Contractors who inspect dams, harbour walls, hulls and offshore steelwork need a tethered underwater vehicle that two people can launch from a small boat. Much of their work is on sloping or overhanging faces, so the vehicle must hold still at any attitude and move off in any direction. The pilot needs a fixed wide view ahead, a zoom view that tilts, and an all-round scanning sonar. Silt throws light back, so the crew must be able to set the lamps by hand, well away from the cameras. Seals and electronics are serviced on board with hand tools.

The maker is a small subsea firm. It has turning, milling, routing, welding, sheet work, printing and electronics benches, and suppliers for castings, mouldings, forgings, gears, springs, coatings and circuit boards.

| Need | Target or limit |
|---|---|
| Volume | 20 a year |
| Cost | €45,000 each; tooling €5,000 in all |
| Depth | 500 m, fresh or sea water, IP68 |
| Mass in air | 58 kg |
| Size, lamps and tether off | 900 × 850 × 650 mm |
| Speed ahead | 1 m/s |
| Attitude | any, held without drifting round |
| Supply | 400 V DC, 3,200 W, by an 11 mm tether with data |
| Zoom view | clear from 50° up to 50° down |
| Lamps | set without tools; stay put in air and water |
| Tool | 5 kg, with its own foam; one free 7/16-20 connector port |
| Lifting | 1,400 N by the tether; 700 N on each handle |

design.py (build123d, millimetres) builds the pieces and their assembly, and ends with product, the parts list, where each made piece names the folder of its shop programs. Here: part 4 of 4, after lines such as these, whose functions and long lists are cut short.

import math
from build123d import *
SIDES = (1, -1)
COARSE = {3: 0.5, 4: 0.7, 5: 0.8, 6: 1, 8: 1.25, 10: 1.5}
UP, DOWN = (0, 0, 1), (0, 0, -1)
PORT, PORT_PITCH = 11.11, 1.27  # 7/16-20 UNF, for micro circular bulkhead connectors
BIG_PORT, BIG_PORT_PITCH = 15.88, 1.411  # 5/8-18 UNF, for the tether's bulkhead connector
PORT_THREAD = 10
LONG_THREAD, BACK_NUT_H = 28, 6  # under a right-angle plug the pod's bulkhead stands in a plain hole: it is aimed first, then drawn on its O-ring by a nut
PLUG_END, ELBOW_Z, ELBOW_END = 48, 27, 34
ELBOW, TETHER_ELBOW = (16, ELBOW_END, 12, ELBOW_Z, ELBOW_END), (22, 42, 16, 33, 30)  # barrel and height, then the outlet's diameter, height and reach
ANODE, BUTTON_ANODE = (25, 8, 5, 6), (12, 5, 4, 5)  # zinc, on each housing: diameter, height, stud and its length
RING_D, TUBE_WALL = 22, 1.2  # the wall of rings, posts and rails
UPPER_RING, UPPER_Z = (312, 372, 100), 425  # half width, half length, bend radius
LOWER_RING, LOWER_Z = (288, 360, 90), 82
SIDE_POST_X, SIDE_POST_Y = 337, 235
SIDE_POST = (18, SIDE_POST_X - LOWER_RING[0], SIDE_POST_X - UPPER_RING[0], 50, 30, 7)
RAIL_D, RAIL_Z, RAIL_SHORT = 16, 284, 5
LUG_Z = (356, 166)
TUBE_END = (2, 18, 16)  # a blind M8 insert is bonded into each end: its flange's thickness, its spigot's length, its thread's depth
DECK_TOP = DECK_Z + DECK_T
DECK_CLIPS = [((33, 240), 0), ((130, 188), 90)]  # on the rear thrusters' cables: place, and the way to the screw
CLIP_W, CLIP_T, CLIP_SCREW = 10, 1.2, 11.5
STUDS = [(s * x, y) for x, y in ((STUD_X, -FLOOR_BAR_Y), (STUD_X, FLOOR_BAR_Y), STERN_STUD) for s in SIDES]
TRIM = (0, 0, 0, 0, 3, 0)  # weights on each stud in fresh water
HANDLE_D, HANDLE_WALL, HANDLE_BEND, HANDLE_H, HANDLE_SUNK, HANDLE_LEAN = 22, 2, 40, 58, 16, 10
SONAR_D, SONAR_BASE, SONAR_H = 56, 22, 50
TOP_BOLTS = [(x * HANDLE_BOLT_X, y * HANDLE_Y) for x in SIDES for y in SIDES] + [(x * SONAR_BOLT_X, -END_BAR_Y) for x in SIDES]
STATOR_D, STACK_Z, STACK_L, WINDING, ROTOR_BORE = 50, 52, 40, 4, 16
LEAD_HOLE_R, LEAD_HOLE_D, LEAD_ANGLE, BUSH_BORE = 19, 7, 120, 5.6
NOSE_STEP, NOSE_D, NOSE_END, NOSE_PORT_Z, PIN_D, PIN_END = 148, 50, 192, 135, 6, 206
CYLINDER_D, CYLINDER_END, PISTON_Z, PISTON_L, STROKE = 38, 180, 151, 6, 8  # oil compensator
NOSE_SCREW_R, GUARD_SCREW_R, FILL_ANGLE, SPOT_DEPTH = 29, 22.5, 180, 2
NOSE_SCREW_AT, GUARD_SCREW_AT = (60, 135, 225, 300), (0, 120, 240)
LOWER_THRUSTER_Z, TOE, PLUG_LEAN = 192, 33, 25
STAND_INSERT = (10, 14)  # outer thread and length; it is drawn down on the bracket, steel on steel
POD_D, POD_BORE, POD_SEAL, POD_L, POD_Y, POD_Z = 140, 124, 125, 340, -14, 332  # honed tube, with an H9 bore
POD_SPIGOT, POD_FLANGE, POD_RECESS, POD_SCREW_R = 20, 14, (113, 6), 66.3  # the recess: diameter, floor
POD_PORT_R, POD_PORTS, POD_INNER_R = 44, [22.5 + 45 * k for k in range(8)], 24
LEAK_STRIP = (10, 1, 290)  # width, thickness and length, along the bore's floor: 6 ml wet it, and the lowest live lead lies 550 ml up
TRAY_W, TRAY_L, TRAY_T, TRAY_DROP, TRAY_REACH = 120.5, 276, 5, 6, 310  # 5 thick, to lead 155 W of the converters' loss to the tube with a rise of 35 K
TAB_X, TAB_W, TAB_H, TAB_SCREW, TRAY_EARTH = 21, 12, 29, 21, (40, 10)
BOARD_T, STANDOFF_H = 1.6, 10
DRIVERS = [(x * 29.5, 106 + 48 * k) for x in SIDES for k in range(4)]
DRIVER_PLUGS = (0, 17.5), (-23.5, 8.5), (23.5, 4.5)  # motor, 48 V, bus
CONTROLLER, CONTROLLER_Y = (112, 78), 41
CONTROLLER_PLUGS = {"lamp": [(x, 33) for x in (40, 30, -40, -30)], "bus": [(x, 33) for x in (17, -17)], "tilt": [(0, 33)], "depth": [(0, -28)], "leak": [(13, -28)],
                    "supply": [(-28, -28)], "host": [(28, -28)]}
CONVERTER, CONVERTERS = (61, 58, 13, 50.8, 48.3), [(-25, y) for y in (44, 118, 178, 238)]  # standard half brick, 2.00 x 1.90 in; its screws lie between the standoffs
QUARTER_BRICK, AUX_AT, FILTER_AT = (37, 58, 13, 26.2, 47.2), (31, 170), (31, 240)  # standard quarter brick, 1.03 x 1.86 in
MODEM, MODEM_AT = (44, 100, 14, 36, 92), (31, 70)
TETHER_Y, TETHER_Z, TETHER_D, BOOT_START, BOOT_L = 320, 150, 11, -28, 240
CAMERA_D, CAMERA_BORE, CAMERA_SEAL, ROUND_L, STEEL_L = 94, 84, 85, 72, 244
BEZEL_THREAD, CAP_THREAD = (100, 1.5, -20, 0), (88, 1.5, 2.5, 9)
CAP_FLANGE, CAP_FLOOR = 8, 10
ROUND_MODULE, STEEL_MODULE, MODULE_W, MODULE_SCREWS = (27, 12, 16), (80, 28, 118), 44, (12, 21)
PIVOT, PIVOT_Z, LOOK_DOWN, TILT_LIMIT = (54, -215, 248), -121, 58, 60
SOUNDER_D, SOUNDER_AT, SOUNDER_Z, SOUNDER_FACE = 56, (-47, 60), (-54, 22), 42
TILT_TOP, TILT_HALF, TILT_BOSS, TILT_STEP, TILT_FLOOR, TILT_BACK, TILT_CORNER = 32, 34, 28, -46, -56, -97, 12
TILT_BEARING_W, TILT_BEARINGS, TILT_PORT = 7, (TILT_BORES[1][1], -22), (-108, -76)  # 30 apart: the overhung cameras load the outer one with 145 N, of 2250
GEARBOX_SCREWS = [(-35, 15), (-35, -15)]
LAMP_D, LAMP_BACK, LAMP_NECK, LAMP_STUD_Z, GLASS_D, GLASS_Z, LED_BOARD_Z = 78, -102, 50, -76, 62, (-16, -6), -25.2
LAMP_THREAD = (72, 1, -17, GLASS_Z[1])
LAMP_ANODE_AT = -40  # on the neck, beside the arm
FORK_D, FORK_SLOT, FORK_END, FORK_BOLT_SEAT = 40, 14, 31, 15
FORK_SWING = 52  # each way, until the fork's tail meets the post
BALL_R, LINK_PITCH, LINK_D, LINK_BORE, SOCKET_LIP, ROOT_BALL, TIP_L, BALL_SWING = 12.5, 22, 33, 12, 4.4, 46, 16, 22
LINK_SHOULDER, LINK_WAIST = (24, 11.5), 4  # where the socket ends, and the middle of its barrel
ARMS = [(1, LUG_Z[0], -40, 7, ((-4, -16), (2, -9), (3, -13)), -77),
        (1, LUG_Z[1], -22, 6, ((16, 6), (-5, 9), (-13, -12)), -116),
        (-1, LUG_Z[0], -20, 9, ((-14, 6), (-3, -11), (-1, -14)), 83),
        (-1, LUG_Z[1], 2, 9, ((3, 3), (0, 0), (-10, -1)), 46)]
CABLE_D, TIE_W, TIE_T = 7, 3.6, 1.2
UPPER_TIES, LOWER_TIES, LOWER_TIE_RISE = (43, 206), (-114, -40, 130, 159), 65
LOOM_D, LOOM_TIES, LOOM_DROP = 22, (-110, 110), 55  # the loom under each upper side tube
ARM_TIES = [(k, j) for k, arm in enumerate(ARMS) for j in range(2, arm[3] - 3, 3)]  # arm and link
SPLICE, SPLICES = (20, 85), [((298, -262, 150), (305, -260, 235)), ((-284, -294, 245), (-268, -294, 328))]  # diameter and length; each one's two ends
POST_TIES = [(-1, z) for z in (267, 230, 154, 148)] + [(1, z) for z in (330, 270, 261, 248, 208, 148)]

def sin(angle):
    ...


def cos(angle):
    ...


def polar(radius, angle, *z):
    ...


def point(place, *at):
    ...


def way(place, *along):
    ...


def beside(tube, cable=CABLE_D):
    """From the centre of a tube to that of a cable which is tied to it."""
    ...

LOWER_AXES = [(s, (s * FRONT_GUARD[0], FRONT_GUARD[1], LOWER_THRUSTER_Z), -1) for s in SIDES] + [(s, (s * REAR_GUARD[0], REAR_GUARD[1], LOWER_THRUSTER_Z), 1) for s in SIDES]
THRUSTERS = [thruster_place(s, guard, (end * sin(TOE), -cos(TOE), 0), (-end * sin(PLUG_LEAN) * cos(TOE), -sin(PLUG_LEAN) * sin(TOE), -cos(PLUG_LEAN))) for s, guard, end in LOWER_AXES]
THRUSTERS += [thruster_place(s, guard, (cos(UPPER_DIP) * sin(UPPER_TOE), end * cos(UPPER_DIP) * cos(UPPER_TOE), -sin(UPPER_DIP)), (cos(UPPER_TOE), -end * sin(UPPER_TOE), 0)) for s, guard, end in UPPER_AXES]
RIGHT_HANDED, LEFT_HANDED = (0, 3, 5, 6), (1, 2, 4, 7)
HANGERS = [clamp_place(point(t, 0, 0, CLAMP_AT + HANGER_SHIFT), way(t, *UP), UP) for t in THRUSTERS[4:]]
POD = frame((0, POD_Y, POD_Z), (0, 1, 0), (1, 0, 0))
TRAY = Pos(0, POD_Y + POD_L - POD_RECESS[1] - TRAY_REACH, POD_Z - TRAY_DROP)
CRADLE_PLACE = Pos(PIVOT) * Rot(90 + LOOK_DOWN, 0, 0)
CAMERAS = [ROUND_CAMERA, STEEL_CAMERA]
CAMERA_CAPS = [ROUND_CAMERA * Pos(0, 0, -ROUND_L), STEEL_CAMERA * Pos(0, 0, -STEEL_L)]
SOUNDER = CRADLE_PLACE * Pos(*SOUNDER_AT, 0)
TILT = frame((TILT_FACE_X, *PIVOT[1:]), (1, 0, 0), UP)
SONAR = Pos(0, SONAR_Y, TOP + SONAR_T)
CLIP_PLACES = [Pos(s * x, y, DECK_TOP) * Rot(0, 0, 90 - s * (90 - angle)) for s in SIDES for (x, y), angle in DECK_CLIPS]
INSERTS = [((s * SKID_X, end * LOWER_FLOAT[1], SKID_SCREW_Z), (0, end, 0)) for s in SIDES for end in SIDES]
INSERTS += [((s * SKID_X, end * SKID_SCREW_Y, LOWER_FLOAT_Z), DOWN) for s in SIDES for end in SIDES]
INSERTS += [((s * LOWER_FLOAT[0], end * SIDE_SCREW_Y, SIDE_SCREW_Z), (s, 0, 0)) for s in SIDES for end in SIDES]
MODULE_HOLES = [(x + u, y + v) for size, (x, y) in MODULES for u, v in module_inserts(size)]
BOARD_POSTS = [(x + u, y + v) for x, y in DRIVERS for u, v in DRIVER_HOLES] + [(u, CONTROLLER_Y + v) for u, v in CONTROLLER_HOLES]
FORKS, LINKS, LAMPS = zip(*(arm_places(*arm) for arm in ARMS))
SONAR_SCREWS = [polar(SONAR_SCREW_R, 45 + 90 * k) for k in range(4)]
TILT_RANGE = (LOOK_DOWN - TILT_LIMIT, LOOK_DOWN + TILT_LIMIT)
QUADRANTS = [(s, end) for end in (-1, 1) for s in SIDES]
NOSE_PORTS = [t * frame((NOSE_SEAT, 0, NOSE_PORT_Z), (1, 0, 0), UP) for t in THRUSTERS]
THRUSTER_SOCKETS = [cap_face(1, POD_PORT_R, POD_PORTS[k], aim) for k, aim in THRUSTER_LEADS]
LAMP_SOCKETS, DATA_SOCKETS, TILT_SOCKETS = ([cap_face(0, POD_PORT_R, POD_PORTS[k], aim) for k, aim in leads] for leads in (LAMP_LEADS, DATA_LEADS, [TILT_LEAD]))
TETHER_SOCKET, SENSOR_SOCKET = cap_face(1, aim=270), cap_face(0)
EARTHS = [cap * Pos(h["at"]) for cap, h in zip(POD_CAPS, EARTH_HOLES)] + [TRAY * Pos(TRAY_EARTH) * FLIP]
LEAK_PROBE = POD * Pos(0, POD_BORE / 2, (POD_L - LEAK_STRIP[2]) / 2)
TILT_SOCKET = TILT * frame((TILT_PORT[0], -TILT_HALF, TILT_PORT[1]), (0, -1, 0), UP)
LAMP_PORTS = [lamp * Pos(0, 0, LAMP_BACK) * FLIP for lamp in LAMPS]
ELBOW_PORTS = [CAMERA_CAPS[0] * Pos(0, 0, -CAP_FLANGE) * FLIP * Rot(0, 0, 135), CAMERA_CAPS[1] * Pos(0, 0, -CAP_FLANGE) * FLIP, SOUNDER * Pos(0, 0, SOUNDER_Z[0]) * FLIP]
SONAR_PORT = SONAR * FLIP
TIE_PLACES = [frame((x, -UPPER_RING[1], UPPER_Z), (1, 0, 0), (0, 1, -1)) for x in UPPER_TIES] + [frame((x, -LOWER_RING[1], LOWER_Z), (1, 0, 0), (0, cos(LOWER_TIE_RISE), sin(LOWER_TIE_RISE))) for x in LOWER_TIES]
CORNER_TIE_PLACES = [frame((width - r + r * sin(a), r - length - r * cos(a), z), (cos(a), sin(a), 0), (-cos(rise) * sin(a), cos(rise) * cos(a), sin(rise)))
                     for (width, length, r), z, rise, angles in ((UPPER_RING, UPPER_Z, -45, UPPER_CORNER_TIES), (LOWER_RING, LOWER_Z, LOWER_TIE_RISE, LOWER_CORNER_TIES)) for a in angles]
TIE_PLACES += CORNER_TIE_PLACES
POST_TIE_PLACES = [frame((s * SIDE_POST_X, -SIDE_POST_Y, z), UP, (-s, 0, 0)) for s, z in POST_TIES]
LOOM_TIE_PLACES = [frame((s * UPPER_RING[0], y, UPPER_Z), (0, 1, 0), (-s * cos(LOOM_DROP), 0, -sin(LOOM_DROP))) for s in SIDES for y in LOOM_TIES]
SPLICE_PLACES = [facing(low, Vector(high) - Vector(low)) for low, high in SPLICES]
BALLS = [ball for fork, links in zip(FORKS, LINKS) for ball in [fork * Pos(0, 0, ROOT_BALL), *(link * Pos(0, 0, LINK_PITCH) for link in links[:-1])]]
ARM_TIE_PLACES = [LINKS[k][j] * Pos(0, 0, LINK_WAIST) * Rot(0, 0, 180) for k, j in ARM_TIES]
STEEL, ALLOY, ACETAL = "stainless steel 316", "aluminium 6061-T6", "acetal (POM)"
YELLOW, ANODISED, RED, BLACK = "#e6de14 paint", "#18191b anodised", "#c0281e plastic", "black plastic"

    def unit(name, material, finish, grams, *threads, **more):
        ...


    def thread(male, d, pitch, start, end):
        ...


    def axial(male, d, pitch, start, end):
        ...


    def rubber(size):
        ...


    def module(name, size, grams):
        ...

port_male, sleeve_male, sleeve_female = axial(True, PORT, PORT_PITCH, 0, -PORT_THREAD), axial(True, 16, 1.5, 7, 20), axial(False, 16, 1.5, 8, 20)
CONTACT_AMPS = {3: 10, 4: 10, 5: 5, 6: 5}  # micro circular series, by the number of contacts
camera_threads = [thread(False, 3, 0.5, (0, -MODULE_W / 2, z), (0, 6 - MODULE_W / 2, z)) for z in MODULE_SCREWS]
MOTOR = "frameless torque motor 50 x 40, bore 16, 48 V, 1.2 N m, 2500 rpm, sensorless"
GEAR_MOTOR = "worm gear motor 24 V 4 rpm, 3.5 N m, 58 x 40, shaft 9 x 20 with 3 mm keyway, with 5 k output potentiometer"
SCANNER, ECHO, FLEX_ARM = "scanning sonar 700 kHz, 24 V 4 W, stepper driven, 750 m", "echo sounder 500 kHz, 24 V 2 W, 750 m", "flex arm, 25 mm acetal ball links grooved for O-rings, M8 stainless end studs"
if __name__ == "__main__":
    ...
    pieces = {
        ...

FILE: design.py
        "Window O-ring": rubber("ORING 89x2"), "Cap O-ring": rubber("ORING 81x2"), "Friction ring": rubber("O-ring 21 x 2, 90 Shore A"), "Lid O-ring": rubber("O-ring 118 x 2, laid in its groove"),
        "Float washer": unit("penny washer M8, 30 x 1.5, stainless", STEEL, "stainless steel", 8),
        "Deck washer": unit("large washer ISO7093 M6, 18 x 1.6, stainless", STEEL, "stainless steel", 2.8),
        "Side washer": unit("large washer ISO7093 M5, 15 x 1, stainless", STEEL, "stainless steel", 1.2),
        "Sealing washer": unit("bonded seal M4, 4.5 x 7 x 1, stainless with nitrile lip, 400 bar", STEEL, "stainless steel", 0.15),
        "Circlip": unit("shaft circlip DIN 471 15 x 1, groove 14.3 x 1.1, stainless A4", STEEL, "stainless steel", 0.7),
        "Seal circlip": unit("bore circlip DIN 472 22 x 1, groove 23 x 1.1, stainless A4", STEEL, "stainless steel", 1),
        "Float insert": unit("blind bonding insert M5, 10 x 18, stainless", STEEL, "stainless steel", 8, axial(False, 5, 0.8, 0, -16)),
        "Tube end": unit("blind threaded tube end M8 for tube 16 x 1.2, flanged, stainless", STEEL, "stainless steel", 17, axial(False, 8, COARSE[8], 0, -TUBE_END[2])),
        "Stand insert": unit("threaded insert M6 x 14, outer thread M10, slotted, stainless", STEEL, "stainless steel", 4.5, *[axial(male, d, COARSE[d], 0, STAND_INSERT[1]) for male, d in ((True, STAND_INSERT[0]), (False, 6))]),
        "Insulating bush": unit("flanged insulating bush 6.2 x 8 x 5.5, flange 18 x 1.5, glass epoxy", "FR4", "#b9c48a plastic", 0.8),
        "Anode": unit("zinc anode 25 x 8 with M5 stud", "zinc", "zinc", 27, axial(True, ANODE[2], COARSE[ANODE[2]], 0, -ANODE[3])),
        "Button anode": unit("zinc button anode 12 x 5 with M4 stud", "zinc", "zinc", 4, axial(True, BUTTON_ANODE[2], COARSE[BUTTON_ANODE[2]], 0, -BUTTON_ANODE[3])),
        "Serrated washer": unit("serrated safety washer M4, 4.3 x 7 x 0.5, stainless", STEEL, "stainless steel", 0.1),
        "Wave washer": unit("wave spring washer for bearing 6001, 27.6 x 23 x 0.3, 40 N", "spring steel", "bright steel", 0.43, flexible=True),
        "Cable clip": unit("nylon P-clip 7 mm, 10 wide, M4, black", "pa66", "black plastic", 0.7, flexible=True),
        "Leak probe": unit("leak probe, self-adhesive sensing strip 10 x 290 on an insulating back, with lead", "PET", "white plastic", 4),
        "Stator": unit(MOTOR, "laminated silicon steel", "copper", 300),
        "Rotor": unit(MOTOR, "steel ring with neodymium magnets", "nickel", 205),
        "Propeller seal": unit("rotary shaft seal 12 x 22 x 7, short pressure lip and silt lip, 3 bar at 2500 rpm, nbr", "rubber", "black rubber", 4),
        "Tilt seal": unit("pressure rotary shaft seal 17 x 30 x 5, metal case, 75 bar at low speed, nbr", "rubber", "black rubber", 7),
        "Lead bush": unit("flanged insulating bush 5.6 x 7 x 11, nylon", "pa66", "white plastic", 0.2),
        "Fill plug": unit("sealing plug M5 with O-ring, stainless", STEEL, "stainless steel", 3, axial(True, 5, 0.8, 0, -6)),
        "Vacuum plug": unit("vacuum test plug 7/16-20 with O-ring, stainless", STEEL, "stainless steel", 14, port_male),
        "Blanking plug": unit("blanking plug 7/16-20 with O-ring, stainless", STEEL, "stainless steel", 14, port_male),
        "Depth sensor": unit("pressure sensor 60 bar, I2C, 7/16-20 with O-ring", STEEL, "stainless steel", 28, port_male),
        **{name: unit(f"wet-mate bulkhead connector, {contacts} contacts {CONTACT_AMPS[contacts]} A, 7/16-20 with O-ring", STEEL, "stainless steel", 32, port_male, sleeve_male)
           for name, contacts in (("Bulkhead", 3), ("Lamp bulkhead", 4), ("Data bulkhead", 6), ("Tilt bulkhead", 5))},  # no plug goes into a socket of another kind
        **{name: unit(f"wet-mate bulkhead connector, {contacts} contacts {CONTACT_AMPS[contacts]} A, 7/16-20 with O-ring, long stud", STEEL, "stainless steel", 40, axial(True, PORT, PORT_PITCH, 0, -LONG_THREAD), sleeve_male)
           for name, contacts in (("Long bulkhead", 3), ("Long lamp bulkhead", 4), ("Long data bulkhead", 6))},
        "Bulkhead nut": unit("connector's back nut 7/16-20, 16 across flats, serrated face, stainless", STEEL, "stainless steel", 6, axial(False, PORT, PORT_PITCH, 0, BACK_NUT_H)),
        "Tether nut": unit("connector's back nut 5/8-18, 22 across flats, serrated face, stainless", STEEL, "stainless steel", 11, axial(False, BIG_PORT, BIG_PORT_PITCH, 0, BACK_NUT_H)),
        **{name: unit(f"wet-mate keyed {kind}, {contacts} contacts {CONTACT_AMPS[contacts]} A, locking sleeve", ACETAL, finish, 18, sleeve_female) for name, kind, contacts, finish in (
            ("Red plug", "cable plug", 3, RED), ("Red elbow plug", "right-angle cable plug", 3, RED), ("Tilt plug", "cable plug", 5, RED), ("Black plug", "cable plug", 4, BLACK),
            ("Twin plug", "right-angle plug on two cables", 4, BLACK), ("Elbow plug", "right-angle cable plug", 6, BLACK), ("Sonar plug", "cable plug", 6, BLACK))},
        "Tether bulkhead": unit("wet-mate bulkhead connector, 600 V 15 A, earth and data pair, 5/8-18 with O-ring, long stud", STEEL, "stainless steel", 86, axial(True, BIG_PORT, BIG_PORT_PITCH, 0, -LONG_THREAD), axial(True, 22, 1.5, 7, 20)),

        "Tether plug": unit("wet-mate keyed right-angle tether plug, 600 V 15 A, earth and data pair", ACETAL, "black plastic", 40, axial(False, 22, 1.5, 8, 20)),
        "Tether boot": unit("moulded tether termination and bend restrictor for 11 mm cable", "TPU", "black rubber", 110),
        "Thruster converter": module("isolated DC-DC converter, half brick, 400 V to 48 V 25 A", CONVERTER, 125),
        "Auxiliary converter": module("isolated DC-DC converter, quarter brick, 400 V to 24 V 8 A", QUARTER_BRICK, 80),
        "Input filter": module("DC input filter 400 V 12 A with fuse and surge clamp", QUARTER_BRICK, 80),
        "Multiplexer": module("control computer with video and data multiplexer, 24 V 8 W", MODEM, 110),
        "Gap pad": unit("thermal gap pad strip 2 x 5 x 276, 5 W/mK, one face adhesive and one slick", "silicone", "grey rubber", 6),
        "Earth terminal": unit("ring terminal M4 for 1.5 mm2, with serrated washer", "copper", "tin", 0.6),
        "Wide camera": unit("wide-angle block camera 24 V 3 W", "ABS", "black plastic", 110, *camera_threads),
        "Zoom camera": unit("HD zoom block camera 24 V 5 W", "ABS", "black plastic", 260, *camera_threads),
        "Camera window": unit("toughened glass window 90 x 15, ground", "glass", "clear", 238),
        "Lamp glass": unit("toughened glass window 62 x 10, ground", "glass", "clear", 75),
        "Tilt motor": unit(GEAR_MOTOR, "zinc alloy", "zinc alloy", 400, *[thread(False, 4, 0.7, (*at, 0), (*at, -6)) for at in GEARBOX_SCREWS]),
        "Tilt motor shaft": unit(GEAR_MOTOR, "steel", "steel", 19),
        "Tilt key": unit("parallel key DIN6885 A 3 x 3 x 16, steel C45", "steel C45", "bright steel", 1.08),
        **{name: unit("needle thrust bearing AXK 1528 with two washers AS 1528, 15 x 28 x 4, 36 kN static", "bearing steel 100Cr6", "ground steel", grams) for name, grams in (("Thrust bearing", 7), ("Thrust washer", 3))},
        "Sonar head": unit(SCANNER, ALLOY, "black plastic", 290, axial(False, PORT, PORT_PITCH, 0, 11), *[thread(False, 4, 0.7, (*at, 0), (*at, 10)) for at in SONAR_SCREWS]),
        "Sonar transducer": unit(SCANNER, "ceramic", "dark grey plastic", 30),
        "Sonar oil screw": unit(SCANNER, STEEL, "stainless steel", 0.7),
        "Echo sounder": unit(ECHO, ALLOY, "black plastic", 195, axial(False, PORT, PORT_PITCH, SOUNDER_Z[0], SOUNDER_Z[0] + 11)),
        "Sounder face": unit(ECHO, "TPU", "#1d4a96 plastic", 7),
        "Front band": unit("worm-drive hose clip 100-120 x 12, stainless", STEEL, "stainless steel", 36, flexible=True),
        "Rear band": unit("worm-drive hose clip 120-140 x 12, stainless", STEEL, "stainless steel", 40, flexible=True),
        "Arm root": unit(FLEX_ARM, ACETAL, "black plastic", 22, axial(True, 8, 1.25, FORK_END, FORK_SLOT + 1)),
        "Arm link": unit(FLEX_ARM, ACETAL, "black plastic", 16),
        "Arm tip": unit(FLEX_ARM, ACETAL, "black plastic", 12, axial(True, 8, 1.25, TIP_L, TIP_L + 9)),
        "Ring tie": unit("cable tie 3.6 x 200, nylon, 180 N", "pa66", "black plastic", 1, flexible=True),
        "Cable splice": unit("poured polyurethane splice kit for 7 mm cable", "TPU", "#2b3133 rubber", 22),
        "Loom tie": unit("cable tie 3.6 x 200, nylon, 180 N", "pa66", "black plastic", 1, flexible=True),
        "Arm tie": unit("cable tie 3.6 x 200, nylon, 180 N", "pa66", "black plastic", 1, flexible=True),
        "Post tie": unit("cable tie 3.6 x 140, nylon, 180 N", "pa66", "black plastic", 0.7, flexible=True),
    }
    for name, size, male in (("Round bezel", BEZEL_THREAD, False), ("Faceted bezel", BEZEL_THREAD, False), ("Round camera tube", BEZEL_THREAD, True), ("Steel camera tube", BEZEL_THREAD, True),
                             ("Camera cap", CAP_THREAD, True), ("Lamp body", LAMP_THREAD, True), ("Lamp bezel", LAMP_THREAD, False),
                             ("Round camera tube", (*CAP_THREAD[:2], -ROUND_L, CAP_THREAD[3] - ROUND_L), False), ("Steel camera tube", (*CAP_THREAD[:2], -STEEL_L, CAP_THREAD[3] - STEEL_L), False)):
        pieces[name].setdefault("threads", []).append(axial(male, *size))

    def copies(name, first, last=None):
        return [f"{name}-{k}" for k in range(first, (last or first) + 1)]

    def share(name, k, count):
        """The copies of the k-th unit, which has count of them."""
        return copies(name, (k - 1) * count + 1, k * count)

    def put(names, source=None, travel=0, **more):
        return {"put": [names] if isinstance(names, str) else names, **({"from": list(source), "travel": travel} if source is not None else {}), **more}

    def group(name, *steps):
        return {"group": name, "steps": list(steps)}

    bodies, joints, drives, stops, springs = {"frame": []}, [], [], [], []
    FORE, AFT, TO_PORT, TO_STARBOARD = (0, -1, 0), (0, 1, 0), (1, 0, 0), (-1, 0, 0)

    # The cage is TIG welded in a jig, which also sets the stand brackets and the stern lugs by their holes, then pickled and polished
    ring_half = {end: 1 + (end > 0) for end in SIDES}
    joins = [[f"{name} ring half-1", f"{name} ring half-2", "weld"] for name in ("Lower", "Upper")]
    joins += [[f"Front post-{k}", f"{name} ring half-1", "weld"] for k in (1, 2) for name in ("Lower", "Upper")]
    joins += [[f"Side post-{k}", f"{name} ring half-{ring_half[end]}", "weld"] for k, (_, end) in enumerate(QUADRANTS, 1) for name in ("Lower", "Upper")]
    joins += [[f"Side rail-{k}", f"Side post-{k + aft}", "weld"] for k in (1, 2) for aft in (0, 2)]
    joins += [[f"Arm lug-{k}", f"Side post-{1 + (arm[0] < 0)}", "weld"] for k, arm in enumerate(ARMS, 1)]
    floor_bars = {-1: "Floor bar-1", 1: "Rear floor bar-1"}
    joins += [[floor_bars[end], f"Lower ring half-{ring_half[end]}", "weld"] for end in (-1, 1)] + [[f"End bar-{k}", f"Upper ring half-{k}", "weld"] for k in (1, 2)]
    joins += [[keel, name, "weld"] for end, keel in ((-1, "Bow keel-1"), (1, "Keel-1")) for name in (floor_bars[end], f"Lower ring half-{ring_half[end]}")]
    joins += [["Middle bar-1", f"Upper ring half-{k}", "weld"] for k in (1, 2)]
    brackets = copies("Front stand bracket", 1, 2) + copies("Rear stand bracket", 1, 2)
    joins += [[bracket, name, "weld"] for bracket, (_, end) in zip(brackets, QUADRANTS) for name in (floor_bars[end], f"Lower ring half-{ring_half[end]}")]
    joins += [[f"{name} stern lug-{k}", f"{name} ring half-2", "weld"] for name in ("Lower", "Upper") for k in (1, 2)]
    joins += [[f"Handle-{1 + (k > 2)}", f"Handle foot-{k}", "weld"] for k in range(1, 5)]
    joins += [["Outer hoop-1", "Hoop plate-1", "weld"], ["Inner hoop-1", "Hoop plate-1", "weld"]]
    joins += [[f"Tube end-{k + upper}", f"Stern post-{k}", "glue"] for upper in (0, 2) for k in (1, 2)]
    order = [put("Lower ring half-1"), put("Lower ring half-2", AFT, 30), put(list(floor_bars.values()), UP, 30), put(["Bow keel-1", "Keel-1", *brackets], UP, 30), put(copies("Front post", 1, 2), UP, 30)]
    order += [put(f"Side post-{k}", (s * sin(SIDE_POST[3]), 0, cos(SIDE_POST[3])), 30) for k, s in enumerate(SIDES, 1)]
    order += [put(copies("Side rail", 1, 2), AFT, 30), put(copies("Side post", 3, 4), path=[[0, 15, 0], [0, 0, 40]]), put("Upper ring half-1", UP, 40), put("Upper ring half-2", UP, 40)]
    order += [put(["End bar-1", "End bar-2", "Middle bar-1"], UP, 30), put(copies("Arm lug", 1, 2), TO_PORT, 30), put(copies("Arm lug", 3, 4), TO_STARBOARD, 30)]
    order += [put(copies("Lower stern lug", 1, 2) + copies("Upper stern lug", 1, 2), AFT, 30)]

    for k, t in enumerate(THRUSTERS, 1):
        ahead, astern, side = way(t, *UP), way(t, *DOWN), way(t, 1, 0, 0)
        inner, outer = share("Motor bearing inner", k, 2), share("Motor bearing outer", k, 2)
        blades = f"Right propeller-{RIGHT_HANDED.index(k - 1) + 1}" if k - 1 in RIGHT_HANDED else f"Left propeller-{LEFT_HANDED.index(k - 1) + 1}"
        holders = [f"Thruster stand-{k}", f"Stand cap-{k}"] if k <= 4 else [f"Thruster hanger-{k - 4}"]
        hanging = [put(holders, ahead, 55), put(f"Clamp screw-{8 + k}", way(HANGERS[k - 5], 0, 1, 0), 30)] if k > 4 else []
        case, spindle, plunger = f"Motor housing-{k}", f"Propeller shaft-{k}", f"Compensator piston-{k}"
        bodies[f"propeller {k}"] = [spindle, f"Rotor-{k}", *inner, f"Drive pin-{k}", blades, f"Propeller nut-{k}"]
        bodies[f"piston {k}"] = [plunger, f"Piston O-ring-{k}"]
        joins += [[f"Stator-{k}", case, "glue"], [f"Rotor-{k}", spindle, "glue"], [f"Drive pin-{k}", spindle, "press"], [f"Propeller seal-{k}", case, "press"], *([holder, case, "clamp"] for holder in holders),
                  [inner[0], spindle, "press"], [inner[1], spindle, "press"], [f"Plate pin-{k}", f"Bearing plate-{k}", "press"], [f"Lead bush-{k}", f"Bearing plate-{k}", "glue"],
                  [f"Seal circlip-{k}", case, "snap"], [outer[0], case, "glue"]]  # with retaining compound: this bearing takes the thrust both ways
        joints += [{"name": f"thruster {k}", "type": "hinge", "on": "frame", "moves": f"propeller {k}", "at": point(t, 0, 0, STACK_Z), "axis": ahead},
                   {"name": f"compensator {k}", "type": "slide", "on": "frame", "moves": f"piston {k}", "at": point(t, 0, 0, PISTON_Z), "axis": ahead, "range": [-STROKE, STROKE], "holds_by": "load"}]
        stops += [{"joint": f"compensator {k}", "at": -STROKE, "between": [plunger, f"Bearing plate-{k}"]}, {"joint": f"compensator {k}", "at": STROKE, "between": [plunger, f"Motor nose-{k}"]}]
        springs += [{"copy": f"Compensator spring-{k}", "from": ["frame", point(t, 0, 0, CYLINDER_END)], "to": [f"piston {k}", point(t, 0, 0, PISTON_Z + PISTON_L)]}]
        drives += [{"joint": f"thruster {k}", "by": [f"Stator-{k}", f"Rotor-{k}"], "rated": 1.2, "peak": 1.7, "speed": 15000, "brake": False}]  # direct drive: 85 N at 2500 rpm
        order += [group(f"rotor {k}", put(spindle), put(f"Rotor-{k}", ahead, 60), put([inner[0], outer[0]], astern, 80), put([inner[1], outer[1]], ahead, 20)),
                  group(f"plate {k}", put(f"Bearing plate-{k}"), put([f"Lead bush-{k}", f"Wave washer-{k}"], astern, 15), put(f"Plate pin-{k}", ahead, 10)),
                  group(f"piston {k}", put(plunger), put(f"Piston O-ring-{k}", astern, 45)),
                  group(f"nose {k}", put(f"Motor nose-{k}"), put(f"Nose O-ring-{k}", astern, 15), put(f"Compensator spring-{k}", astern, 80), put(f"@piston {k}", astern, 105), put(f"Bulkhead-{k}", side, 20),
                        put(f"Button anode-{k}", ahead, 15)),
                  group(f"thruster {k}", put(case), put(f"Propeller seal-{k}", astern, 15), put(f"Seal circlip-{k}", astern, 10), put(f"Stator-{k}", ahead, 80), put(f"@rotor {k}", ahead, 155),
                        put(f"@plate {k}", ahead, 30), *hanging, put(f"@nose {k}", ahead, 25), put(share("Nose screw", k, len(NOSE_SCREW_AT)), ahead, 50),
                        put(f"Fill plug-{k}", way(t, *polar(1, FILL_ANGLE, 0)), 15), put(f"Drive pin-{k}", side, 25), put(f"Guard-{k}", astern, 60), put(share("Guard screw", k, 3), astern, 50),
                        put(blades, astern, 45), put(f"Propeller nut-{k}", astern, 20), *[put(f"Red plug-{k}", side, 20)] * (k > 4))]
    for k in range(5, 9):
        order += [put(f"@thruster {k}", path=[[0, 30 if k < 7 else -30, 0], [0, 0, -95], [0, 720 if k < 7 else 430, 0]]), put(share("Hanger screw", k - 4, 2), UP, 30)]

    camera_parts = []
    for k, (place, tube, bezel, bracket, block) in enumerate(zip(CAMERAS, ("Round camera tube-1", "Steel camera tube-1"), ("Round bezel-1", "Faceted bezel-1"), ("Short chassis-1", "Long chassis-1"), ("Wide camera-1", "Zoom camera-1")), 1):
        ahead, astern = way(place, *UP), way(place, *DOWN)
        camera_parts = [tube, bezel, bracket, block, f"Camera cap-{k}", f"Port ring-{k}", f"Camera window-{k}", f"Window O-ring-{k}", f"Data bulkhead-{k}", f"Elbow plug-{k}", f"Anode-{2 + k}",
                        *share("Cap O-ring", k, 2), *share("Chassis screw", k, 2), *share("Camera screw", k, 2)]
        order += [group(f"camera cap {k}", put(f"Camera cap-{k}"), *[put(name, ahead, 20) for name in share("Cap O-ring", k, 2)], put([f"Data bulkhead-{k}", f"Anode-{2 + k}"], astern, 20), put(bracket, ahead, 30),
                        put(share("Chassis screw", k, 2), ahead, 15), put(block, ahead, 60), put(share("Camera screw", k, 2), way(place, 0, -1, 0), 15), *[put("Lens steady-1", ahead, 35)] * (k == 2)),
                  group(f"camera {k}", put(tube), put(f"Window O-ring-{k}", ahead, 15), put(f"Camera window-{k}", ahead, 20), put(f"Port ring-{k}", ahead, 10), put(bezel, ahead, 45),
                        put(f"@camera cap {k}", astern, 240), put(f"Elbow plug-{k}", astern, 20))]
    bodies["tilt"] = [*camera_parts, "Lens steady-1", "Tilt shaft-1", "Tilt motor shaft-1", "Tilt key-1", "Circlip-1", "Cradle-1", "Front band-1", "Rear band-1", "Echo sounder-1", "Sounder face-1", "Data bulkhead-3", "Elbow plug-3",
                      "Thrust collar-1", "Thrust bearing-1", *copies("Tilt bearing inner", 1, 2), *copies("Cradle screw", 1, 2)]
    joints += [{"name": "camera tilt", "type": "hinge", "on": "frame", "moves": "tilt", "at": PIVOT, "axis": TO_STARBOARD, "range": TILT_RANGE}]
    drives += [{"joint": "camera tilt", "by": ["Tilt motor-1", "Tilt motor shaft-1"], "rated": 3.5, "peak": 5, "speed": 20, "brake": True}]
    joins += [[f"Tilt bearing inner-{k}", "Tilt shaft-1", "press"] for k in (1, 2)] + [[f"{name}-{k}", "Tilt housing-1", how] for name, how in (("Tilt bearing outer", "glue"), ("Tilt seal", "press")) for k in (1, 2)]
    joins += [[f"{band} band-1", held, "clamp"] for band in ("Front", "Rear") for held in ("Steel camera tube-1", "Cradle-1")] + [["Rear band-1", "Echo sounder-1", "clamp"], ["Circlip-1", "Tilt shaft-1", "snap"]]
    joins += [["Camera stand-1", "Round camera tube-1", "clamp"], ["Tether anchor-1", "Tether boot-1", "clamp"], ["Anchor cap-1", "Tether boot-1", "clamp"], ["Stop pin-1", "Tilt housing-1", "press"]]
    order += [group("sounder", put(["Echo sounder-1", "Sounder face-1"]), put("Data bulkhead-3", way(SOUNDER, *DOWN), 20), put("Elbow plug-3", way(SOUNDER, *DOWN), 20)),
              group("tilt motor", put(["Tilt motor-1", "Tilt motor shaft-1"]), put("Tilt key-1", UP, 25)),
              # The shaft stands on its flange while each bearing is pressed on by its inner ring. The flange then presses both seals into the housing, through a forked shim that is drawn out again
              group("tilt spindle", put("Tilt shaft-1"), *[put(f"{name}-{k}", TO_STARBOARD, 65) for k in (2, 1) for name in ("Tilt seal", "Seal backing ring")],
                    put(["Tilt bearing inner-2", "Tilt bearing outer-2"], TO_STARBOARD, 45), put("Thrust collar-1", TO_STARBOARD, 40), put(["Thrust washer-1", "Thrust bearing-1"], TO_STARBOARD, 35),
                    put("Bearing spacer-1", TO_STARBOARD, 30), put(["Tilt bearing inner-1", "Tilt bearing outer-1"], TO_STARBOARD, 15), put("Circlip-1", TO_STARBOARD, 10)),
              group("tilt unit", put("Tilt housing-1"), put(["Stop pin-1", "Anode-2"], TO_PORT, 15), put("@tilt spindle", TO_PORT, 65), put("@tilt motor", TO_STARBOARD, 70), put(copies("Sealing washer", 1, 2), TO_PORT, 60),
                    put(copies("Gearbox screw", 1, 2), TO_PORT, 75), put("Tilt bulkhead-1", AFT, 20), put("Tilt plug-1", AFT, 20),
                    put("Lid O-ring-1", TO_STARBOARD, 10), put("Tilt lid-1", TO_STARBOARD, 10), put(copies("Lid screw", 1, 6), TO_STARBOARD, 25), put("Cradle-1", TO_PORT, 15), put(copies("Cradle screw", 1, 2), TO_PORT, 30),
                    put("@camera 2", TO_PORT, 40), put("@sounder", way(SOUNDER, 0, 1, 0), 40), put(["Front band-1", "Rear band-1"], in_place="opened")),
              group("forward camera", put("Camera stand-1"), put("@camera 1", FORE, 100), put("Clamp screw-17", UP, 30)),
              group("deck", put("Deck-1"), put(copies("Cable clip", 1, len(CLIP_PLACES)), UP, 15), put(copies("Clip screw", 1, len(CLIP_PLACES)), UP, 20)),
              put("@deck", path=[[0, 0, 17], [0, 800, 0]])]
    for k, (port, (s, _, end)) in enumerate(zip(NOSE_PORTS, LOWER_AXES), 1):
        amidships = [[-s * 240 * cos(TOE), -end * 240 * sin(TOE), 0], [0, end * 400, 0]]
        order += [group(f"stand {k}", put(f"Thruster stand-{k}"), put(share("Stand insert", k, 4), DOWN, 20)),
                  put(f"@stand {k}", path=[[0, 0, 25], *amidships]), put(share("Stand screw", k, 4), DOWN, 30),
                  put(f"@thruster {k}", path=[[0, 0, 66], [-s * 150, 0, 0], [0, end * 380, 0]]), put(f"Stand cap-{k}", path=[[0, 0, 35], *amidships]),
                  put(share("Clamp screw", k, 2), path=[[0, 0, 60], *amidships]), put(f"Red plug-{k}", path=[list(way(port, 0, 0, 22)), *amidships])]
    order += [put("@tilt unit", path=[[0, 0, 3], [10, 0, 0], [0, -340, 0]]), put("@forward camera", path=[[0, 0, 3], [0, -170, 0]]),
              put(copies("Insulating bush", 1, 2), DOWN, 15), put(copies("Deck washer", 1, 4), DOWN, 15), put(copies("Deck screw", 1, 4), DOWN, 40),
              put("Tether anchor-1", path=[[0, 0, 17], [0, 100, 0]]), put(copies("Anchor screw", 1, 4), DOWN, 30),
              put("Tether boot-1", UP, 40), put("Anchor cap-1", UP, 30), put(copies("Clamp screw", 9, 12), UP, 30)]

    posts = copies("Standoff", 1, len(BOARD_POSTS))
    joins += [[post, "Tray-1", "press"] for post in posts]  # self-clinching
    joins += [[pad, "Tray-1", "glue"] for pad in copies("Gap pad", 1, 2)] + [[f"Pod hanger-{k}", "Pod tube-1", "clamp"] for k in (1, 2)] + [["Leak probe-1", "Pod tube-1", "glue"]]
    joins += [[seal, f"Pod {end} cap-1", "press"] for k, end in enumerate(("front", "rear"), 1) for seal in share("Pod O-ring", k, 2)]  # stretched on the grooves' floors
    order += [group("tray", put("Tray-1"), put(posts, DOWN, 15), put([*copies("Thruster converter", 1, len(CONVERTERS)), "Auxiliary converter-1", "Input filter-1", "Multiplexer-1"], DOWN, 20), put(copies("Module screw", 1, len(MODULE_HOLES)), UP, 15),
                    put("Gap pad-1", TO_PORT, 10), put("Gap pad-2", TO_STARBOARD, 10), put("Earth terminal-3", DOWN, 10), put("Earth screw-3", DOWN, 20)),
              group("electronics", put("Pod rear cap-1"), put("Pod O-ring-3", FORE, 25), put("Pod O-ring-4", FORE, 25), put(["Tether bulkhead-1", *copies("Long bulkhead", 1, 8)], AFT, 40),
                    put(["Tether nut-1", *copies("Bulkhead nut", 1, 8)], FORE, 25),
                    put("Earth terminal-2", FORE, 20), put("Earth screw-2", FORE, 30), put("@tray", FORE, 30), put(copies("Tray screw", 1, 2), FORE, 20), put([*copies("Driver board", 1, 8), "Control board-1"], UP, 15), put(copies("Board screw", 1, len(BOARD_POSTS)), UP, 15)),
              group("front cap", put("Pod front cap-1"), put("Pod O-ring-1", AFT, 25), put("Pod O-ring-2", AFT, 25), put("Earth terminal-1", AFT, 20), put("Earth screw-1", AFT, 30),
                    put(["Depth sensor-1", "Tilt bulkhead-2", *copies("Long lamp bulkhead", 1, 2), *copies("Long data bulkhead", 1, 4)], FORE, 40), put(copies("Bulkhead nut", 9, 14), AFT, 25),
                    put(["Blanking plug-1", "Anode-1"], FORE, 20)),
              group("pod", put("Pod tube-1"), put("Leak probe-1", path=[[0, 0, 10], [0, -POD_L, 0]]), put("Pod hanger-1", FORE, 50), put("Pod hanger-2", AFT, 100), put(copies("Clamp screw", 18, 19), DOWN, 30), put("@electronics", AFT, POD_L),
                    put(copies("Serrated washer", 7, 12), AFT, 10), put(copies("Pod screw", 7, 12), AFT, 35),
                    put("@front cap", FORE, 30), put(copies("Serrated washer", 1, 6), FORE, 10), put(copies("Pod screw", 1, 6), FORE, 35), put("Vacuum plug-1", FORE, 20)),
              put("@pod", path=[[0, 0, -15], [0, 500, 0]]), put(copies("Hanger screw", 9, 12), UP, 30),
              put(["Tilt plug-2", *copies("Twin plug", 1, 2), *copies("Elbow plug", 4, 7)], FORE, 14), put(copies("Red elbow plug", 1, 8), AFT, 30), put("Tether plug-1", AFT, 30),
              *[group(f"stern post {k}", put(f"Stern post-{k}"), put(f"Tube end-{k}", DOWN, 25), put(f"Tube end-{2 + k}", UP, 25)) for k in (1, 2)],
              put("@stern post 1", AFT, 40), put("@stern post 2", AFT, 40), put(copies("Stern screw", 1, 2), DOWN, 30), put(copies("Stern screw", 3, 4), UP, 30)]

    joins += [[name, "Lower float-1", "glue"] for name in copies("Lower sleeve", 1, 4) + copies("Float insert", 1, len(INSERTS))] + [[name, "Upper float-1", "glue"] for name in [*copies("Upper sleeve", 1, 6), "Trim float-1"]]
    bodies["sonar"] = ["Sonar transducer-1"]
    joints += [{"name": "sonar scan", "type": "hinge", "on": "frame", "moves": "sonar", "at": point(SONAR, 0, 0, SONAR_BASE), "axis": UP}]
    drives += [{"joint": "sonar scan", "by": ["Sonar head-1", "Sonar transducer-1"], "rated": 0.02, "peak": 0.03, "speed": 180, "brake": False}]
    order += [group("lower float", put("Lower float-1"), put(copies("Lower sleeve", 1, 4), UP, 60), *[put(f"Float insert-{k}", out, 25) for k, (_, out) in enumerate(INSERTS, 1)], put(copies("Skid", 1, 2), DOWN, 65),
                    *[put(f"Skid screw-{k}", out, 25) for k, (_, out) in enumerate(INSERTS[:8], 1)],
                    *[put(f"{name}-{k}", out, 25) for k, (_, out) in enumerate(INSERTS[8:], 1) for name in ("Side washer", "Side screw")]),
              put("@lower float", DOWN, 40), put(copies("Float washer", 1, 4), DOWN, 25), put(copies("Lower bolt", 1, 4), DOWN, 130),
              put(copies("Float washer", 5, 8), UP, 15), put(copies("Float nut", 1, 4), UP, 14), put(copies("Ballast stud", 1, len(STUDS)), UP, 20),
              *[put(name, UP, 68) for name in copies("Trim weight", 1, sum(TRIM))], put(copies("Ballast nut", 5, 6), UP, 68),
              *[put(f"Ballast nut-{k}", path=[[0, 0, 68], [0, -y, 0], [2 * x, 0, 0]]) for k, (x, y) in enumerate(STUDS[:4], 1)],
              group("upper float", put("Upper float-1"), put(copies("Upper sleeve", 1, 6), DOWN, 70), put("Trim float-1", DOWN, 20)), put("@upper float", UP, 80),
              *[group(f"handle {k}", put(f"Handle-{k}"), put(share("Handle foot", k, 2), (-s * sin(HANDLE_LEAN), 0, -cos(HANDLE_LEAN)), 30)) for k, s in enumerate(SIDES, 1)],
              put("@handle 1", UP, 30), put("@handle 2", UP, 30),
              group("sonar", put("Sonar plate-1"), put(["Sonar head-1", "Sonar transducer-1", "Sonar oil screw-1"], UP, 20), put(copies("Sonar screw", 1, 4), DOWN, 20),
                    put("Data bulkhead-4", DOWN, 20), put("Sonar plug-1", DOWN, 20)),
              group("sonar guard", put("Hoop plate-1"), put("Inner hoop-1", UP, 15), put("Outer hoop-1", UP, 85)),
              put("@sonar", UP, 60), put("@sonar guard", UP, 60), put(copies("Upper bolt", 1, 6), UP, 110),
              *[put(f"Float nut-{k}", path=[[0, 0, -22], [0, math.copysign(200, y), 0]]) for k, (_, y) in enumerate(TOP_BOLTS, 5)]]

    def ball_range(parent, link, turn):
        axis = way(link, *UP)
        tilt_axis = axis.cross(Vector(min([TO_PORT, AFT, UP], key=lambda e: abs(axis.dot(Vector(e)))))).normalized()
        bend = way(parent, *UP).cross(axis)
        drawn = [math.degrees(math.asin(bend.dot(about))) for about in (tilt_axis, axis.cross(tilt_axis))]
        return {name: [round(s * math.sqrt(BALL_SWING**2 - other**2) - own) for s in (-1, 1)] for name, own, other in zip(("tilt", "lean"), drawn, drawn[::-1])} | {"turn": turn}

    ALL_ROUND, BLOCKED_TURNS = [-180, 180], {(3, 1): [-90, 180]}
    ARM_BODIES, count = [], 0
    for k, (arm, place, links, lamp) in enumerate(zip(ARMS, FORKS, LINKS, LAMPS), 1):
        ahead = way(lamp, *UP)
        chain = [f"Arm root-{k}", *copies("Arm link", count + 1, count + len(links) - 1), f"Arm tip-{k}"]
        names = [f"fork {k}", *[f"arm {k} link {j}" for j in range(1, len(links))], f"lamp {k}"]
        rings, balls = copies("Friction ring", count + k, count + k + len(links) - 1), BALLS[count + k - 1:]
        count += len(links) - 1
        ARM_BODIES.append(names)
        bodies |= {name: [copy] for name, copy in zip(names, chain)}
        for name, friction_ring in zip(names, rings):
            bodies[name].append(friction_ring)
        bodies[names[0]] += [f"Arm fork-{k}", f"Fork bolt-{k}"]
        bodies[names[-1]] += [*[f"{name}-{k}" for name in ("Lamp body", "Lamp bezel", "Lamp ring", "LED seat", "LED board", "Reflector", "Lamp glass", "Lamp O-ring", "Black plug", "Lamp bulkhead")], f"Button anode-{8 + k}", *share("LED screw", k, 2)]
        joints += [{"name": f"arm {k} swing", "type": "hinge", "on": "frame", "moves": names[0], "at": place.position, "axis": UP, "range": [-FORK_SWING - arm[2], FORK_SWING - arm[2]], "holds_by": [f"Arm fork-{k}", f"Arm lug-{k}"]}]
        stops += [{"joint": f"arm {k} swing", "at": s * FORK_SWING - arm[2], "between": [f"Arm fork-{k}", f"Side post-{1 + (arm[0] < 0)}"]} for s in SIDES]
        joints += [{"name": f"arm {k} ball {j + 1}", "type": "ball", "on": names[j], "moves": names[j + 1], "at": link_place.position, "axis": way(link_place, *UP),
                    "range": ball_range([place, *links][j], link_place, BLOCKED_TURNS.get((k, j + 1), ALL_ROUND)), "holds_by": [rings[j], chain[j + 1]]} for j, link_place in enumerate(links)]
        joins += [[a, b, "snap"] for a, b in zip(chain, chain[1:])] + [[f"LED seat-{k}", f"Lamp body-{k}", "glue"]]  # the seat with thermal epoxy
        for n, (_, j) in filter(lambda tie: tie[1][0] == k - 1, enumerate(ARM_TIES, 1)):
            bodies[names[j + 1]].append(f"Arm tie-{n}")
            joins.append([f"Arm tie-{n}", chain[j + 1], "tie"])
        order += [group(f"lamp {k}", put(f"Lamp body-{k}"), put(f"Lamp bulkhead-{k}", -ahead, 20), put(f"Button anode-{8 + k}", way(lamp, *polar(1, LAMP_ANODE_AT, 0)), 15),
                        put(f"LED seat-{k}", ahead, 30), put(f"LED board-{k}", ahead, 25), put(share("LED screw", k, 2), ahead, 30), put(f"Reflector-{k}", ahead, 20),
                        put(f"Lamp O-ring-{k}", ahead, 10), put(f"Lamp glass-{k}", ahead, 15), put(f"Lamp ring-{k}", ahead, 10), put(f"Lamp bezel-{k}", ahead, 20), put(f"Black plug-{k}", -ahead, 20), put(chain[-1], way(links[-1], *DOWN), 15)),
                  put(f"Arm fork-{k}", way(place, *UP), 30), put(f"Fork bolt-{k}", UP, 45), put(chain[0], way(place, *UP), 20),
                  *[step for friction_ring, ball, copy, link_place in zip(rings, balls, [*chain[1:-1], f"@lamp {k}"], links) for step in (put(friction_ring, way(ball, *UP), 10), put(copy, way(link_place, *UP), 20))]]

    joins += [[f"Ring tie-{k}", "Upper ring half-1" if place.position.Z > RAIL_Z else "Lower ring half-1", "tie"] for k, place in enumerate(TIE_PLACES, 1)]
    joins += [[f"Post tie-{k}", f"Side post-{1 + (s < 0)}", "tie"] for k, (s, _) in enumerate(POST_TIES, 1)]
    joins += [[f"Loom tie-{k}", f"Upper ring half-{1 + (place.position.Y > 0)}", "tie"] for k, place in enumerate(LOOM_TIE_PLACES, 1)]
    order += [put(copies(f"{name} tie", 1, len(places)), in_place="tied") for name, places in (("Ring", TIE_PLACES), ("Post", POST_TIE_PLACES), ("Loom", LOOM_TIE_PLACES), ("Arm", ARM_TIE_PLACES))]
    order += [put(copies("Cable splice", 1, len(SPLICES)), in_place="poured")]

    def rounded(corners, body="frame", most=60):
        """The stations of a cable that is laid from corner to corner, in the widest bends that there is room for."""
        spots = [Vector(p) for p in corners]
        runs = [b - a for a, b in zip(spots, spots[1:])]
        turns = [0, *(math.tan(math.radians(a.get_angle(b)) / 2) for a, b in zip(runs, runs[1:])), 0]
        stations = [[body, spots[0], runs[0].normalized()]]
        for k in range(1, len(runs)):
            back = turns[k] * min(most, *(runs[j].length / (turns[j] + turns[j + 1] + 1e-9) for j in (k - 1, k)))
            stations += [[body, spots[k] + run.normalized() * s * back, run.normalized()] for run, s in ((runs[k - 1], -1), (runs[k], 1))]
        stations.append([body, spots[-1], runs[-1].normalized()])
        return [a for a, b in zip(stations, stations[1:]) if (b[1] - a[1]).length > 3] + stations[-1:]

    def cable(stations, d=CABLE_D, finish="black rubber"):
        return {"d": d, "finish": finish, "through": stations}

    def lead(d, finish, *corners, body="frame"):
        return cable(rounded(corners, body, 6 * d), d, finish)

    def across(s, *corners):
        return [(s * x, y, z) for x, y, z in corners]

    def into(port, out=26):
        return [point(port, 0, 0, PLUG_END + out), point(port, 0, 0, PLUG_END)]

    def from_elbow(port, out=25, aside=0):
        return [point(port, ELBOW_END + run, aside, ELBOW_Z) for run in (0, out)]

    def loom(s, start, lane, end):
        """From one of the pod's caps out to the ring, and forward under it through the loom's ties, as far as y = end."""
        u, w = polar(CABLE_D + 0.2, 60 * lane) if lane else (0, 0)
        x, z = UPPER_RING[0] - beside(RING_D, LOOM_D) * cos(LOOM_DROP) + u, UPPER_Z - beside(RING_D, LOOM_D) * sin(LOOM_DROP) + w
        return [*start, *across(s, *([(205, 345 + u, z - 6), (x, 300 + u, z)] if start[-1].Y > POD_Y + POD_L else [(240, u - 45, z - 24), (x, u - 55, z)]), (x, end, z))]

    def through(tie, z=0):
        return point(tie, beside(RING_D), 0, z)

    def post_lane(s, x, y, low=132):
        return across(s, (x, y, 352), (x, y, low))

    FLOOR, TIED = DECK_TOP + CABLE_D / 2 + 0.2, SIDE_POST_X - beside(SIDE_POST[0])
    RING_Y, RING_Z = beside(RING_D) * cos(LOWER_TIE_RISE) - LOWER_RING[1], LOWER_Z + beside(RING_D) * sin(LOWER_TIE_RISE)
    # Supply: 400 V DC, 8 A at most, by the tether to the input filter and its fuse. The stop button and the insulation monitor are in the surface unit and open this supply.
    # Earth: the tether's third core goes to a screw of its own in the rear cap, and on to one in the tray and one in the front cap. The caps' twelve screws bond the tube, by serrated washers and bare threads.
    # Only the pod holds more than 48 V.
    # 48 V, 4 x 25 A, from the thruster converters: each feeds the drivers of two opposite thrusters (7 A, 10 A peak; the control board caps the sum of all eight at 56 A). A driver has a 12 A fuse and a surge clamp, and makes its own 12 V and 3.3 V.
    # 24 V, 8 A, from the auxiliary converter: multiplexer, cameras, sonar, sounder and control board; the last makes 18 V for the lamps and its own 3.3 V.
    # Thrusters 1 to 8: three phases, each on a contact of 10 A, from a driver board through pod bulkhead, 7 mm cable and nose bulkhead to the stator. The driver finds the rotor by its back EMF. There are no brakes and no fans.
    # Tilt motor and its potentiometer: the control board's fused H-bridge and clamped analogue inputs, by the cable on the deck, which carries no logic rail. Its worm holds it.
    # Lamps 1 to 4: a dimmer each on the control board, by the cables along the arms. Depth sensor and leak probe: a plug each on the control board, which carries the inertial sensor and the compass.
    # Cameras, sonar and sounder: supply, video and serial data from the multiplexer, a cable each. The drivers take their commands from a serial bus, each through an optocoupler, and stop when it is silent.
    # The thrusters' cables leave by the rear cap and all others by the front cap, whose leads are long enough to be unplugged when it is off. One port there is spare, for a tool.
    cables, pod_ends = [], []
    clip_x, clip_y, clip_z = DECK_CLIPS[0][0][0], DECK_CLIPS[1][0][1], DECK_TOP + CLIP_T + CABLE_D / 2
    for n, s in enumerate(SIDES):
        ports = THRUSTER_SOCKETS[n::2]  # lower front, lower rear, upper front, upper rear
        pod_ends.append(ports)
        noses = NOSE_PORTS[n::2]
        top, middle, bottom = (point(SPLICE_PLACES[n], 0, 0, z) for z in (SPLICE[1] + 22, SPLICE[1] / 2, -22))
        splice_body, along = f"splice {n + 1}", way(SPLICE_PLACES[n], *DOWN)
        bodies[splice_body] = [f"Cable splice-{n + 1}"]  # it is poured onto its cable and sways with it
        joints += [{"name": splice_body, "type": "hinge", "on": "frame", "moves": splice_body, "at": middle, "axis": along, "slack": True}]
        cables += [cable(rounded([*loom(s, from_elbow(ports[0]), 3, -262), top, middle])[:-1] + [[splice_body, middle, along]] + rounded([middle, bottom, (s * 285, -268, FLOOR + 3), *into(noses[0])])[1:]),
                   cable(rounded([*from_elbow(ports[1]), *across(s, (clip_x, 300, 200), (clip_x, 285, clip_z), (clip_x, clip_y, clip_z), (178, clip_y, clip_z)), *into(noses[1])], most=30)),
                   cable(rounded([*loom(s, from_elbow(ports[2]), 4, -150), *into(noses[2])])),
                   cable(rounded([*loom(s, from_elbow(ports[3]), 1, 175), *into(noses[3])]))]
    for k, (arm, place, links, lamp, names) in enumerate(zip(ARMS, FORKS, LINKS, LAMPS, ARM_BODIES)):
        s, upper, off = arm[0], arm[1] == LUG_Z[0], beside(LINK_D)
        run = loom(s, from_elbow(LAMP_SOCKETS[s < 0], aside=s * (CABLE_D if upper else -CABLE_D) / 2), 5 if upper else 6, -262 if upper else -243)
        along = [[names[j + 1], point(links[j], -off, 0, LINK_WAIST), way(links[j], *UP)] for j in range(2, len(links) - 3)]
        if upper:
            run += [(s * 346, -264, 404)]
            along.insert(0, [names[1], point(links[0], -off, 0, LINK_WAIST), way(links[0], *UP)])
        elif s > 0:
            run += [*post_lane(s, 319, -246, 240), (345, -256, 205)]
        else:
            run += [*post_lane(s, 319, -246, 170), (-312, -262, 88), (-398, -270, 88), (-384, -262, 188)]
        loop = [point(links[-1] * Rot(0, 0, arm[5] * turn), -out, 0, z) for turn, out, z in ((0.55, 52, 0), (1, 114, -10))]
        cables += [cable(rounded([*run, along[0][1] - along[0][2] * 19, along[0][1]], most=32)[:-1] + along
                         + rounded([along[-1][1], along[-1][1] + along[-1][2] * 22, *loop, *into(LAMP_PORTS[k], 40)], names[-1], 40)[2:]),
                   *[lead(2, finish, point(lamp, 0, y, LAMP_BACK + PORT_THREAD), point(lamp, 0, y, LED_BOARD_Z), body=names[-1]) for finish, y in (("red plastic", 2.25), ("black plastic", -2.25))]]
    ring_side = UPPER_RING[1] - beside(RING_D) * cos(45), UPPER_Z - beside(RING_D) * sin(45)
    wide_port, zoom_port, sounder_port, sonar_port = DATA_SOCKETS

    tilt_port, upper_tie, lower_ties = TILT_SOCKETS[0], [through(CORNER_TIE_PLACES[0], z) for z in (16, -16)], [through(tie) for tie in CORNER_TIE_PLACES[1:]]
    cables += [cable(rounded([*loom(1, [*from_elbow(sonar_port, 16), point(POD, 110, -68, -POD_FLANGE - ELBOW_Z)], 2, -290), *upper_tie, (228, -ring_side[0], ring_side[1]), (0, -ring_side[0], ring_side[1]), *into(SONAR_PORT, 46)], most=35)),
               cable(rounded([*loom(-1, from_elbow(wide_port), 0, -SIDE_POST_Y), *post_lane(-1, TIED, -SIDE_POST_Y), (-262, -290, FLOOR + 2), (-205, -340, FLOOR + 1), (-150, RING_Y, RING_Z), (-8, RING_Y, RING_Z), (-8, -290, FLOOR + 18), (-115, -275, FLOOR),
                              point(ELBOW_PORTS[0], ELBOW_END + 27, 0, ELBOW_Z), point(ELBOW_PORTS[0], ELBOW_END, 0, ELBOW_Z)], most=28)),
               cable(rounded([*into(tilt_port, 24)[::-1], (-30, -85, 200), (-70, -60, 150), *into(TILT_SOCKET, 35)]))]
    for port, x, run in ((ELBOW_PORTS[1], 114, [*loom(1, from_elbow(zoom_port, 45), 0, -SIDE_POST_Y), *post_lane(1, TIED, -SIDE_POST_Y), (283, -280, RING_Z + 8), *lower_ties[::-1], (200, RING_Y, RING_Z), (102, RING_Y, RING_Z), (114, -268, FLOOR + 26)]),
                         (ELBOW_PORTS[2], 122, [*loom(1, [*from_elbow(sounder_port), Vector(45, -10, 230), Vector(130, -10, 240)], 1, -232), *post_lane(1, 310, -232), (255, -290, FLOOR + 8), (200, -332, FLOOR), (124, -332, FLOOR), (122, -262, FLOOR)])):
        outlet = point(port, ELBOW_END, 0, ELBOW_Z)
        bend = Vector(x, outlet.Y, outlet.Z)  # from here it runs to the tilt axis, and hangs in a loop to the deck
        cables += [cable(rounded([*run, (x, -262, 170)], most=26) + rounded([point(CRADLE_PLACE, x - PIVOT[0], 0, -30), bend, outlet], "tilt"))]
    outlet, boot_y = point(TETHER_SOCKET, TETHER_ELBOW[4], 0, TETHER_ELBOW[3]), TETHER_Y + BOOT_START
    cables += [cable(rounded([outlet, (0, outlet.Y, 232), (0, boot_y - 45, 232), (0, boot_y - 45, TETHER_Z), (0, TETHER_Y + BOOT_L, TETHER_Z)])
                     + rounded([(0, TETHER_Y + BOOT_L, TETHER_Z), (0, 680, TETHER_Z), (260, 760, TETHER_D), (700, 760, TETHER_D / 2)], most=300)[1:], TETHER_D, YELLOW)]

    # Leads inside the housings
    def inner_end(port):
        return point(port, 0, 0, -LONG_THREAD if port in [TETHER_SOCKET, *THRUSTER_SOCKETS, *LAMP_SOCKETS, *DATA_SOCKETS] else -PORT_THREAD)

    def on_board(centre, plug, rise=0):
        return point(TRAY, centre[0] + plug[0], centre[1] + plug[1], STANDOFF_H + BOARD_T + rise)

    def onto(centre, plug, rise):
        return [on_board(centre, plug, rise), on_board(centre, plug)]

    def under(at, dx=0, dy=0):
        return [point(TRAY, at[0] + dx, at[1] + dy, -CONVERTER[2] - drop) for drop in (17, 0)]

    def inward(port, run=14):
        return [inner_end(port), inner_end(port) - way(port, 0, 0, run)]

    def over_tray(port, rise, run=14):
        """From a bulkhead, up past the tray's end if it lies low."""
        (start, turn), lane = inward(port, run), on_board((0, 0), (0, 0), rise).Z
        return [start, turn] + ([Vector(start.X * (1 if abs(start.X) > TAB_X else 0.2), turn.Y + (turn.Y - start.Y) / 5, lane)] if start.Z < POD_Z else [])

    for t, port in zip(THRUSTERS, NOSE_PORTS):
        cables += [lead(4, "black plastic", point(t, *polar(LEAD_HOLE_R + 0.8, LEAD_ANGLE, STACK_Z + STACK_L + WINDING)), point(t, *polar(15.3, LEAD_ANGLE, NOSE_PORT_Z)), inner_end(port))]
    for cap, block, body in zip(CAMERA_CAPS, (ROUND_MODULE, STEEL_MODULE), ("frame", "tilt")):
        cables += [lead(3, "black plastic", point(cap, 0, 0, PORT_THREAD - CAP_FLANGE), point(cap, 0, 0, block[2]), body=body)]
    for finish, shift in (("red plastic", 2.5), ("black plastic", -2.5), ("grey plastic", 0)):  # the motor's two leads, and the potentiometer's three cores
        x, z = TILT_PORT[0], TILT_PORT[1] + shift
        cables += [lead(2, finish, point(TILT, x, PORT_THREAD - TILT_HALF, z), point(TILT, x, 0, z), point(TILT, -92, 0, z))]
    control, (MOTOR_PLUG, POWER_PLUG, BUS_PLUG), gap = (0, CONTROLLER_Y), DRIVER_PLUGS, TRAY_L + 16
    for n, (s, ports) in enumerate(zip(SIDES, pod_ends)):
        column, bricks = DRIVERS[4 * n:4 * n + 4], CONVERTERS[::s]
        for k, (port, at, brick) in enumerate(zip(ports, column, bricks)):
            x = s * (4, 9, 31, 35)[k]  # inside and outside the tray's tab
            cables += [lead(4, "black plastic", *over_tray(port, 26 + 5 * k), *onto(at, MOTOR_PLUG, 28)),
                       lead(4, "red plastic", *under(brick, 8 + 5 * s, 15)[::-1], point(TRAY, x, gap, -30), point(TRAY, x, gap, 45), point(TRAY, x, gap - 32, 45), *onto(at, POWER_PLUG, 16))]
        chain = [(control, CONTROLLER_PLUGS["bus"][n]), *((at, BUS_PLUG) for at in column)]
        cables += [lead(2, "grey plastic", *onto(*a, 12)[::-1], *onto(*b, 12)) for a, b in zip(chain, chain[1:])]
        cables += [lead(3, "red plastic", *over_tray(LAMP_SOCKETS[n], 22), *onto(control, plug, 18)) for plug in CONTROLLER_PLUGS["lamp"][2 * n:2 * n + 2]]
    cables += [lead(3, "orange plastic", *under(FILTER_AT, 0, 6 * k - 10)[::-1], *under(brick, 0, -12)) for k, brick in enumerate(CONVERTERS)]
    cables += [lead(3, "black plastic", *over_tray(tilt_port, 26, 20), *onto(control, CONTROLLER_PLUGS["tilt"][0], 24)),
               lead(2, "grey plastic", *inward(SENSOR_SOCKET, 18), on_board(control, (0, -44), 20), *onto(control, CONTROLLER_PLUGS["depth"][0], 20)),
               lead(2, "grey plastic", point(LEAK_PROBE, 0, -LEAK_STRIP[1], 3), point(LEAK_PROBE, 0, -8, -5), point(TRAY, 8, -7, -10), on_board(control, (13, -47), 20), *onto(control, CONTROLLER_PLUGS["leak"][0], 20))]
    for k, port in enumerate(DATA_SOCKETS):
        cables += [lead(3, "blue plastic", *inward(port, 10), *[point(TRAY, 5 * k - 8, -4, -30)] * (port.position.Z > POD_Z), *under(MODEM_AT, 6 * k - 15, -35))]
    front_earth, rear_earth, tray_earth = ([point(place, 4.5, 0, z) for z in (1.5, out)] for place, out in zip(EARTHS, (11, 14, 30)))
    cables += [lead(4, "orange plastic", *inward(TETHER_SOCKET), point(TRAY, 15, gap, -30), *under(FILTER_AT, 0, 15)),
               lead(2, "green plastic", inner_end(TETHER_SOCKET) + (0, 0, 4), point(EARTHS[1], 0, 4 - POD_INNER_R, 14), *rear_earth[::-1]),
               lead(2, "green plastic", *rear_earth, point(TRAY, 12, gap, -36), *tray_earth[::-1]), lead(2, "green plastic", *tray_earth, point(TRAY, 0, -7, -30), *front_earth[::-1]),
               lead(2, "blue plastic", *under(FILTER_AT, -10)[::-1], *under(MODEM_AT, -10, 10)), lead(3, "orange plastic", *under(FILTER_AT, 0, -16)[::-1], *under(AUX_AT, 0, 12)),
               lead(3, "red plastic", *under(AUX_AT, 0, -12)[::-1], *under(MODEM_AT))]
    for source, plug, finish in ((AUX_AT, "supply", "red plastic"), (MODEM_AT, "host", "grey plastic")):
        x = CONTROLLER_PLUGS[plug][0][0]
        cables += [lead(3, finish, *under(source, -8, -20)[::-1], point(TRAY, x, -8, -30), point(TRAY, x, -8, STANDOFF_H + BOARD_T + 18), *onto(control, CONTROLLER_PLUGS[plug][0], 18))]

    def thrust(*turns):
        return {f"thruster {k}": 360 * n for k, n in enumerate(turns, 1)}

    product = {
        "name": "Tethered inspection ROV with eight thrusters",
        "yearly": 20,
        "pieces": pieces, "bodies": bodies, "joins": joins, "joints": joints, "stops": stops, "springs": springs, "drives": drives, "cables": cables, "order": order,
        "tools": [{"on": "Deck-1", "at": (0, 0, DECK_TOP), "payload_kg": 5}],  # in water, on the floor bars' four studs, with foam of its own that makes it neutral
        "balances": True,
        "spec": {"grams": 58000, "volts": 400, "watts": 3200, "ip": 68, "mates": [["Pod front cap-1", "7/16-20"]],
                 "loads": [{"on": "Tether anchor-1", "newtons": 1400, "way": AFT, "at": (0, TETHER_Y, TETHER_Z)}, {"on": "Handle-1", "newtons": 700, "way": UP}]},  # twice the weight, by tether or both handles
        "show": [{"light": True, "move": {**thrust(3, -3, -3, 3, 0, 0, 0, 0), "sonar scan": 180, "camera tilt": LOOK_DOWN}, "seconds": 2},
                 {"move": {**thrust(5, -5, -5, 5, 3, -3, -3, 3), "sonar scan": 360, "camera tilt": LOOK_DOWN + 40}, "seconds": 2},
                 {"move": {**thrust(8, -2, -8, 2, 6, 0, -6, 0), "sonar scan": 720, "camera tilt": 0, "arm 1 swing": 25, "arm 2 swing": 20, "arm 3 swing": 25, "arm 4 swing": 20}, "seconds": 3}],
    }
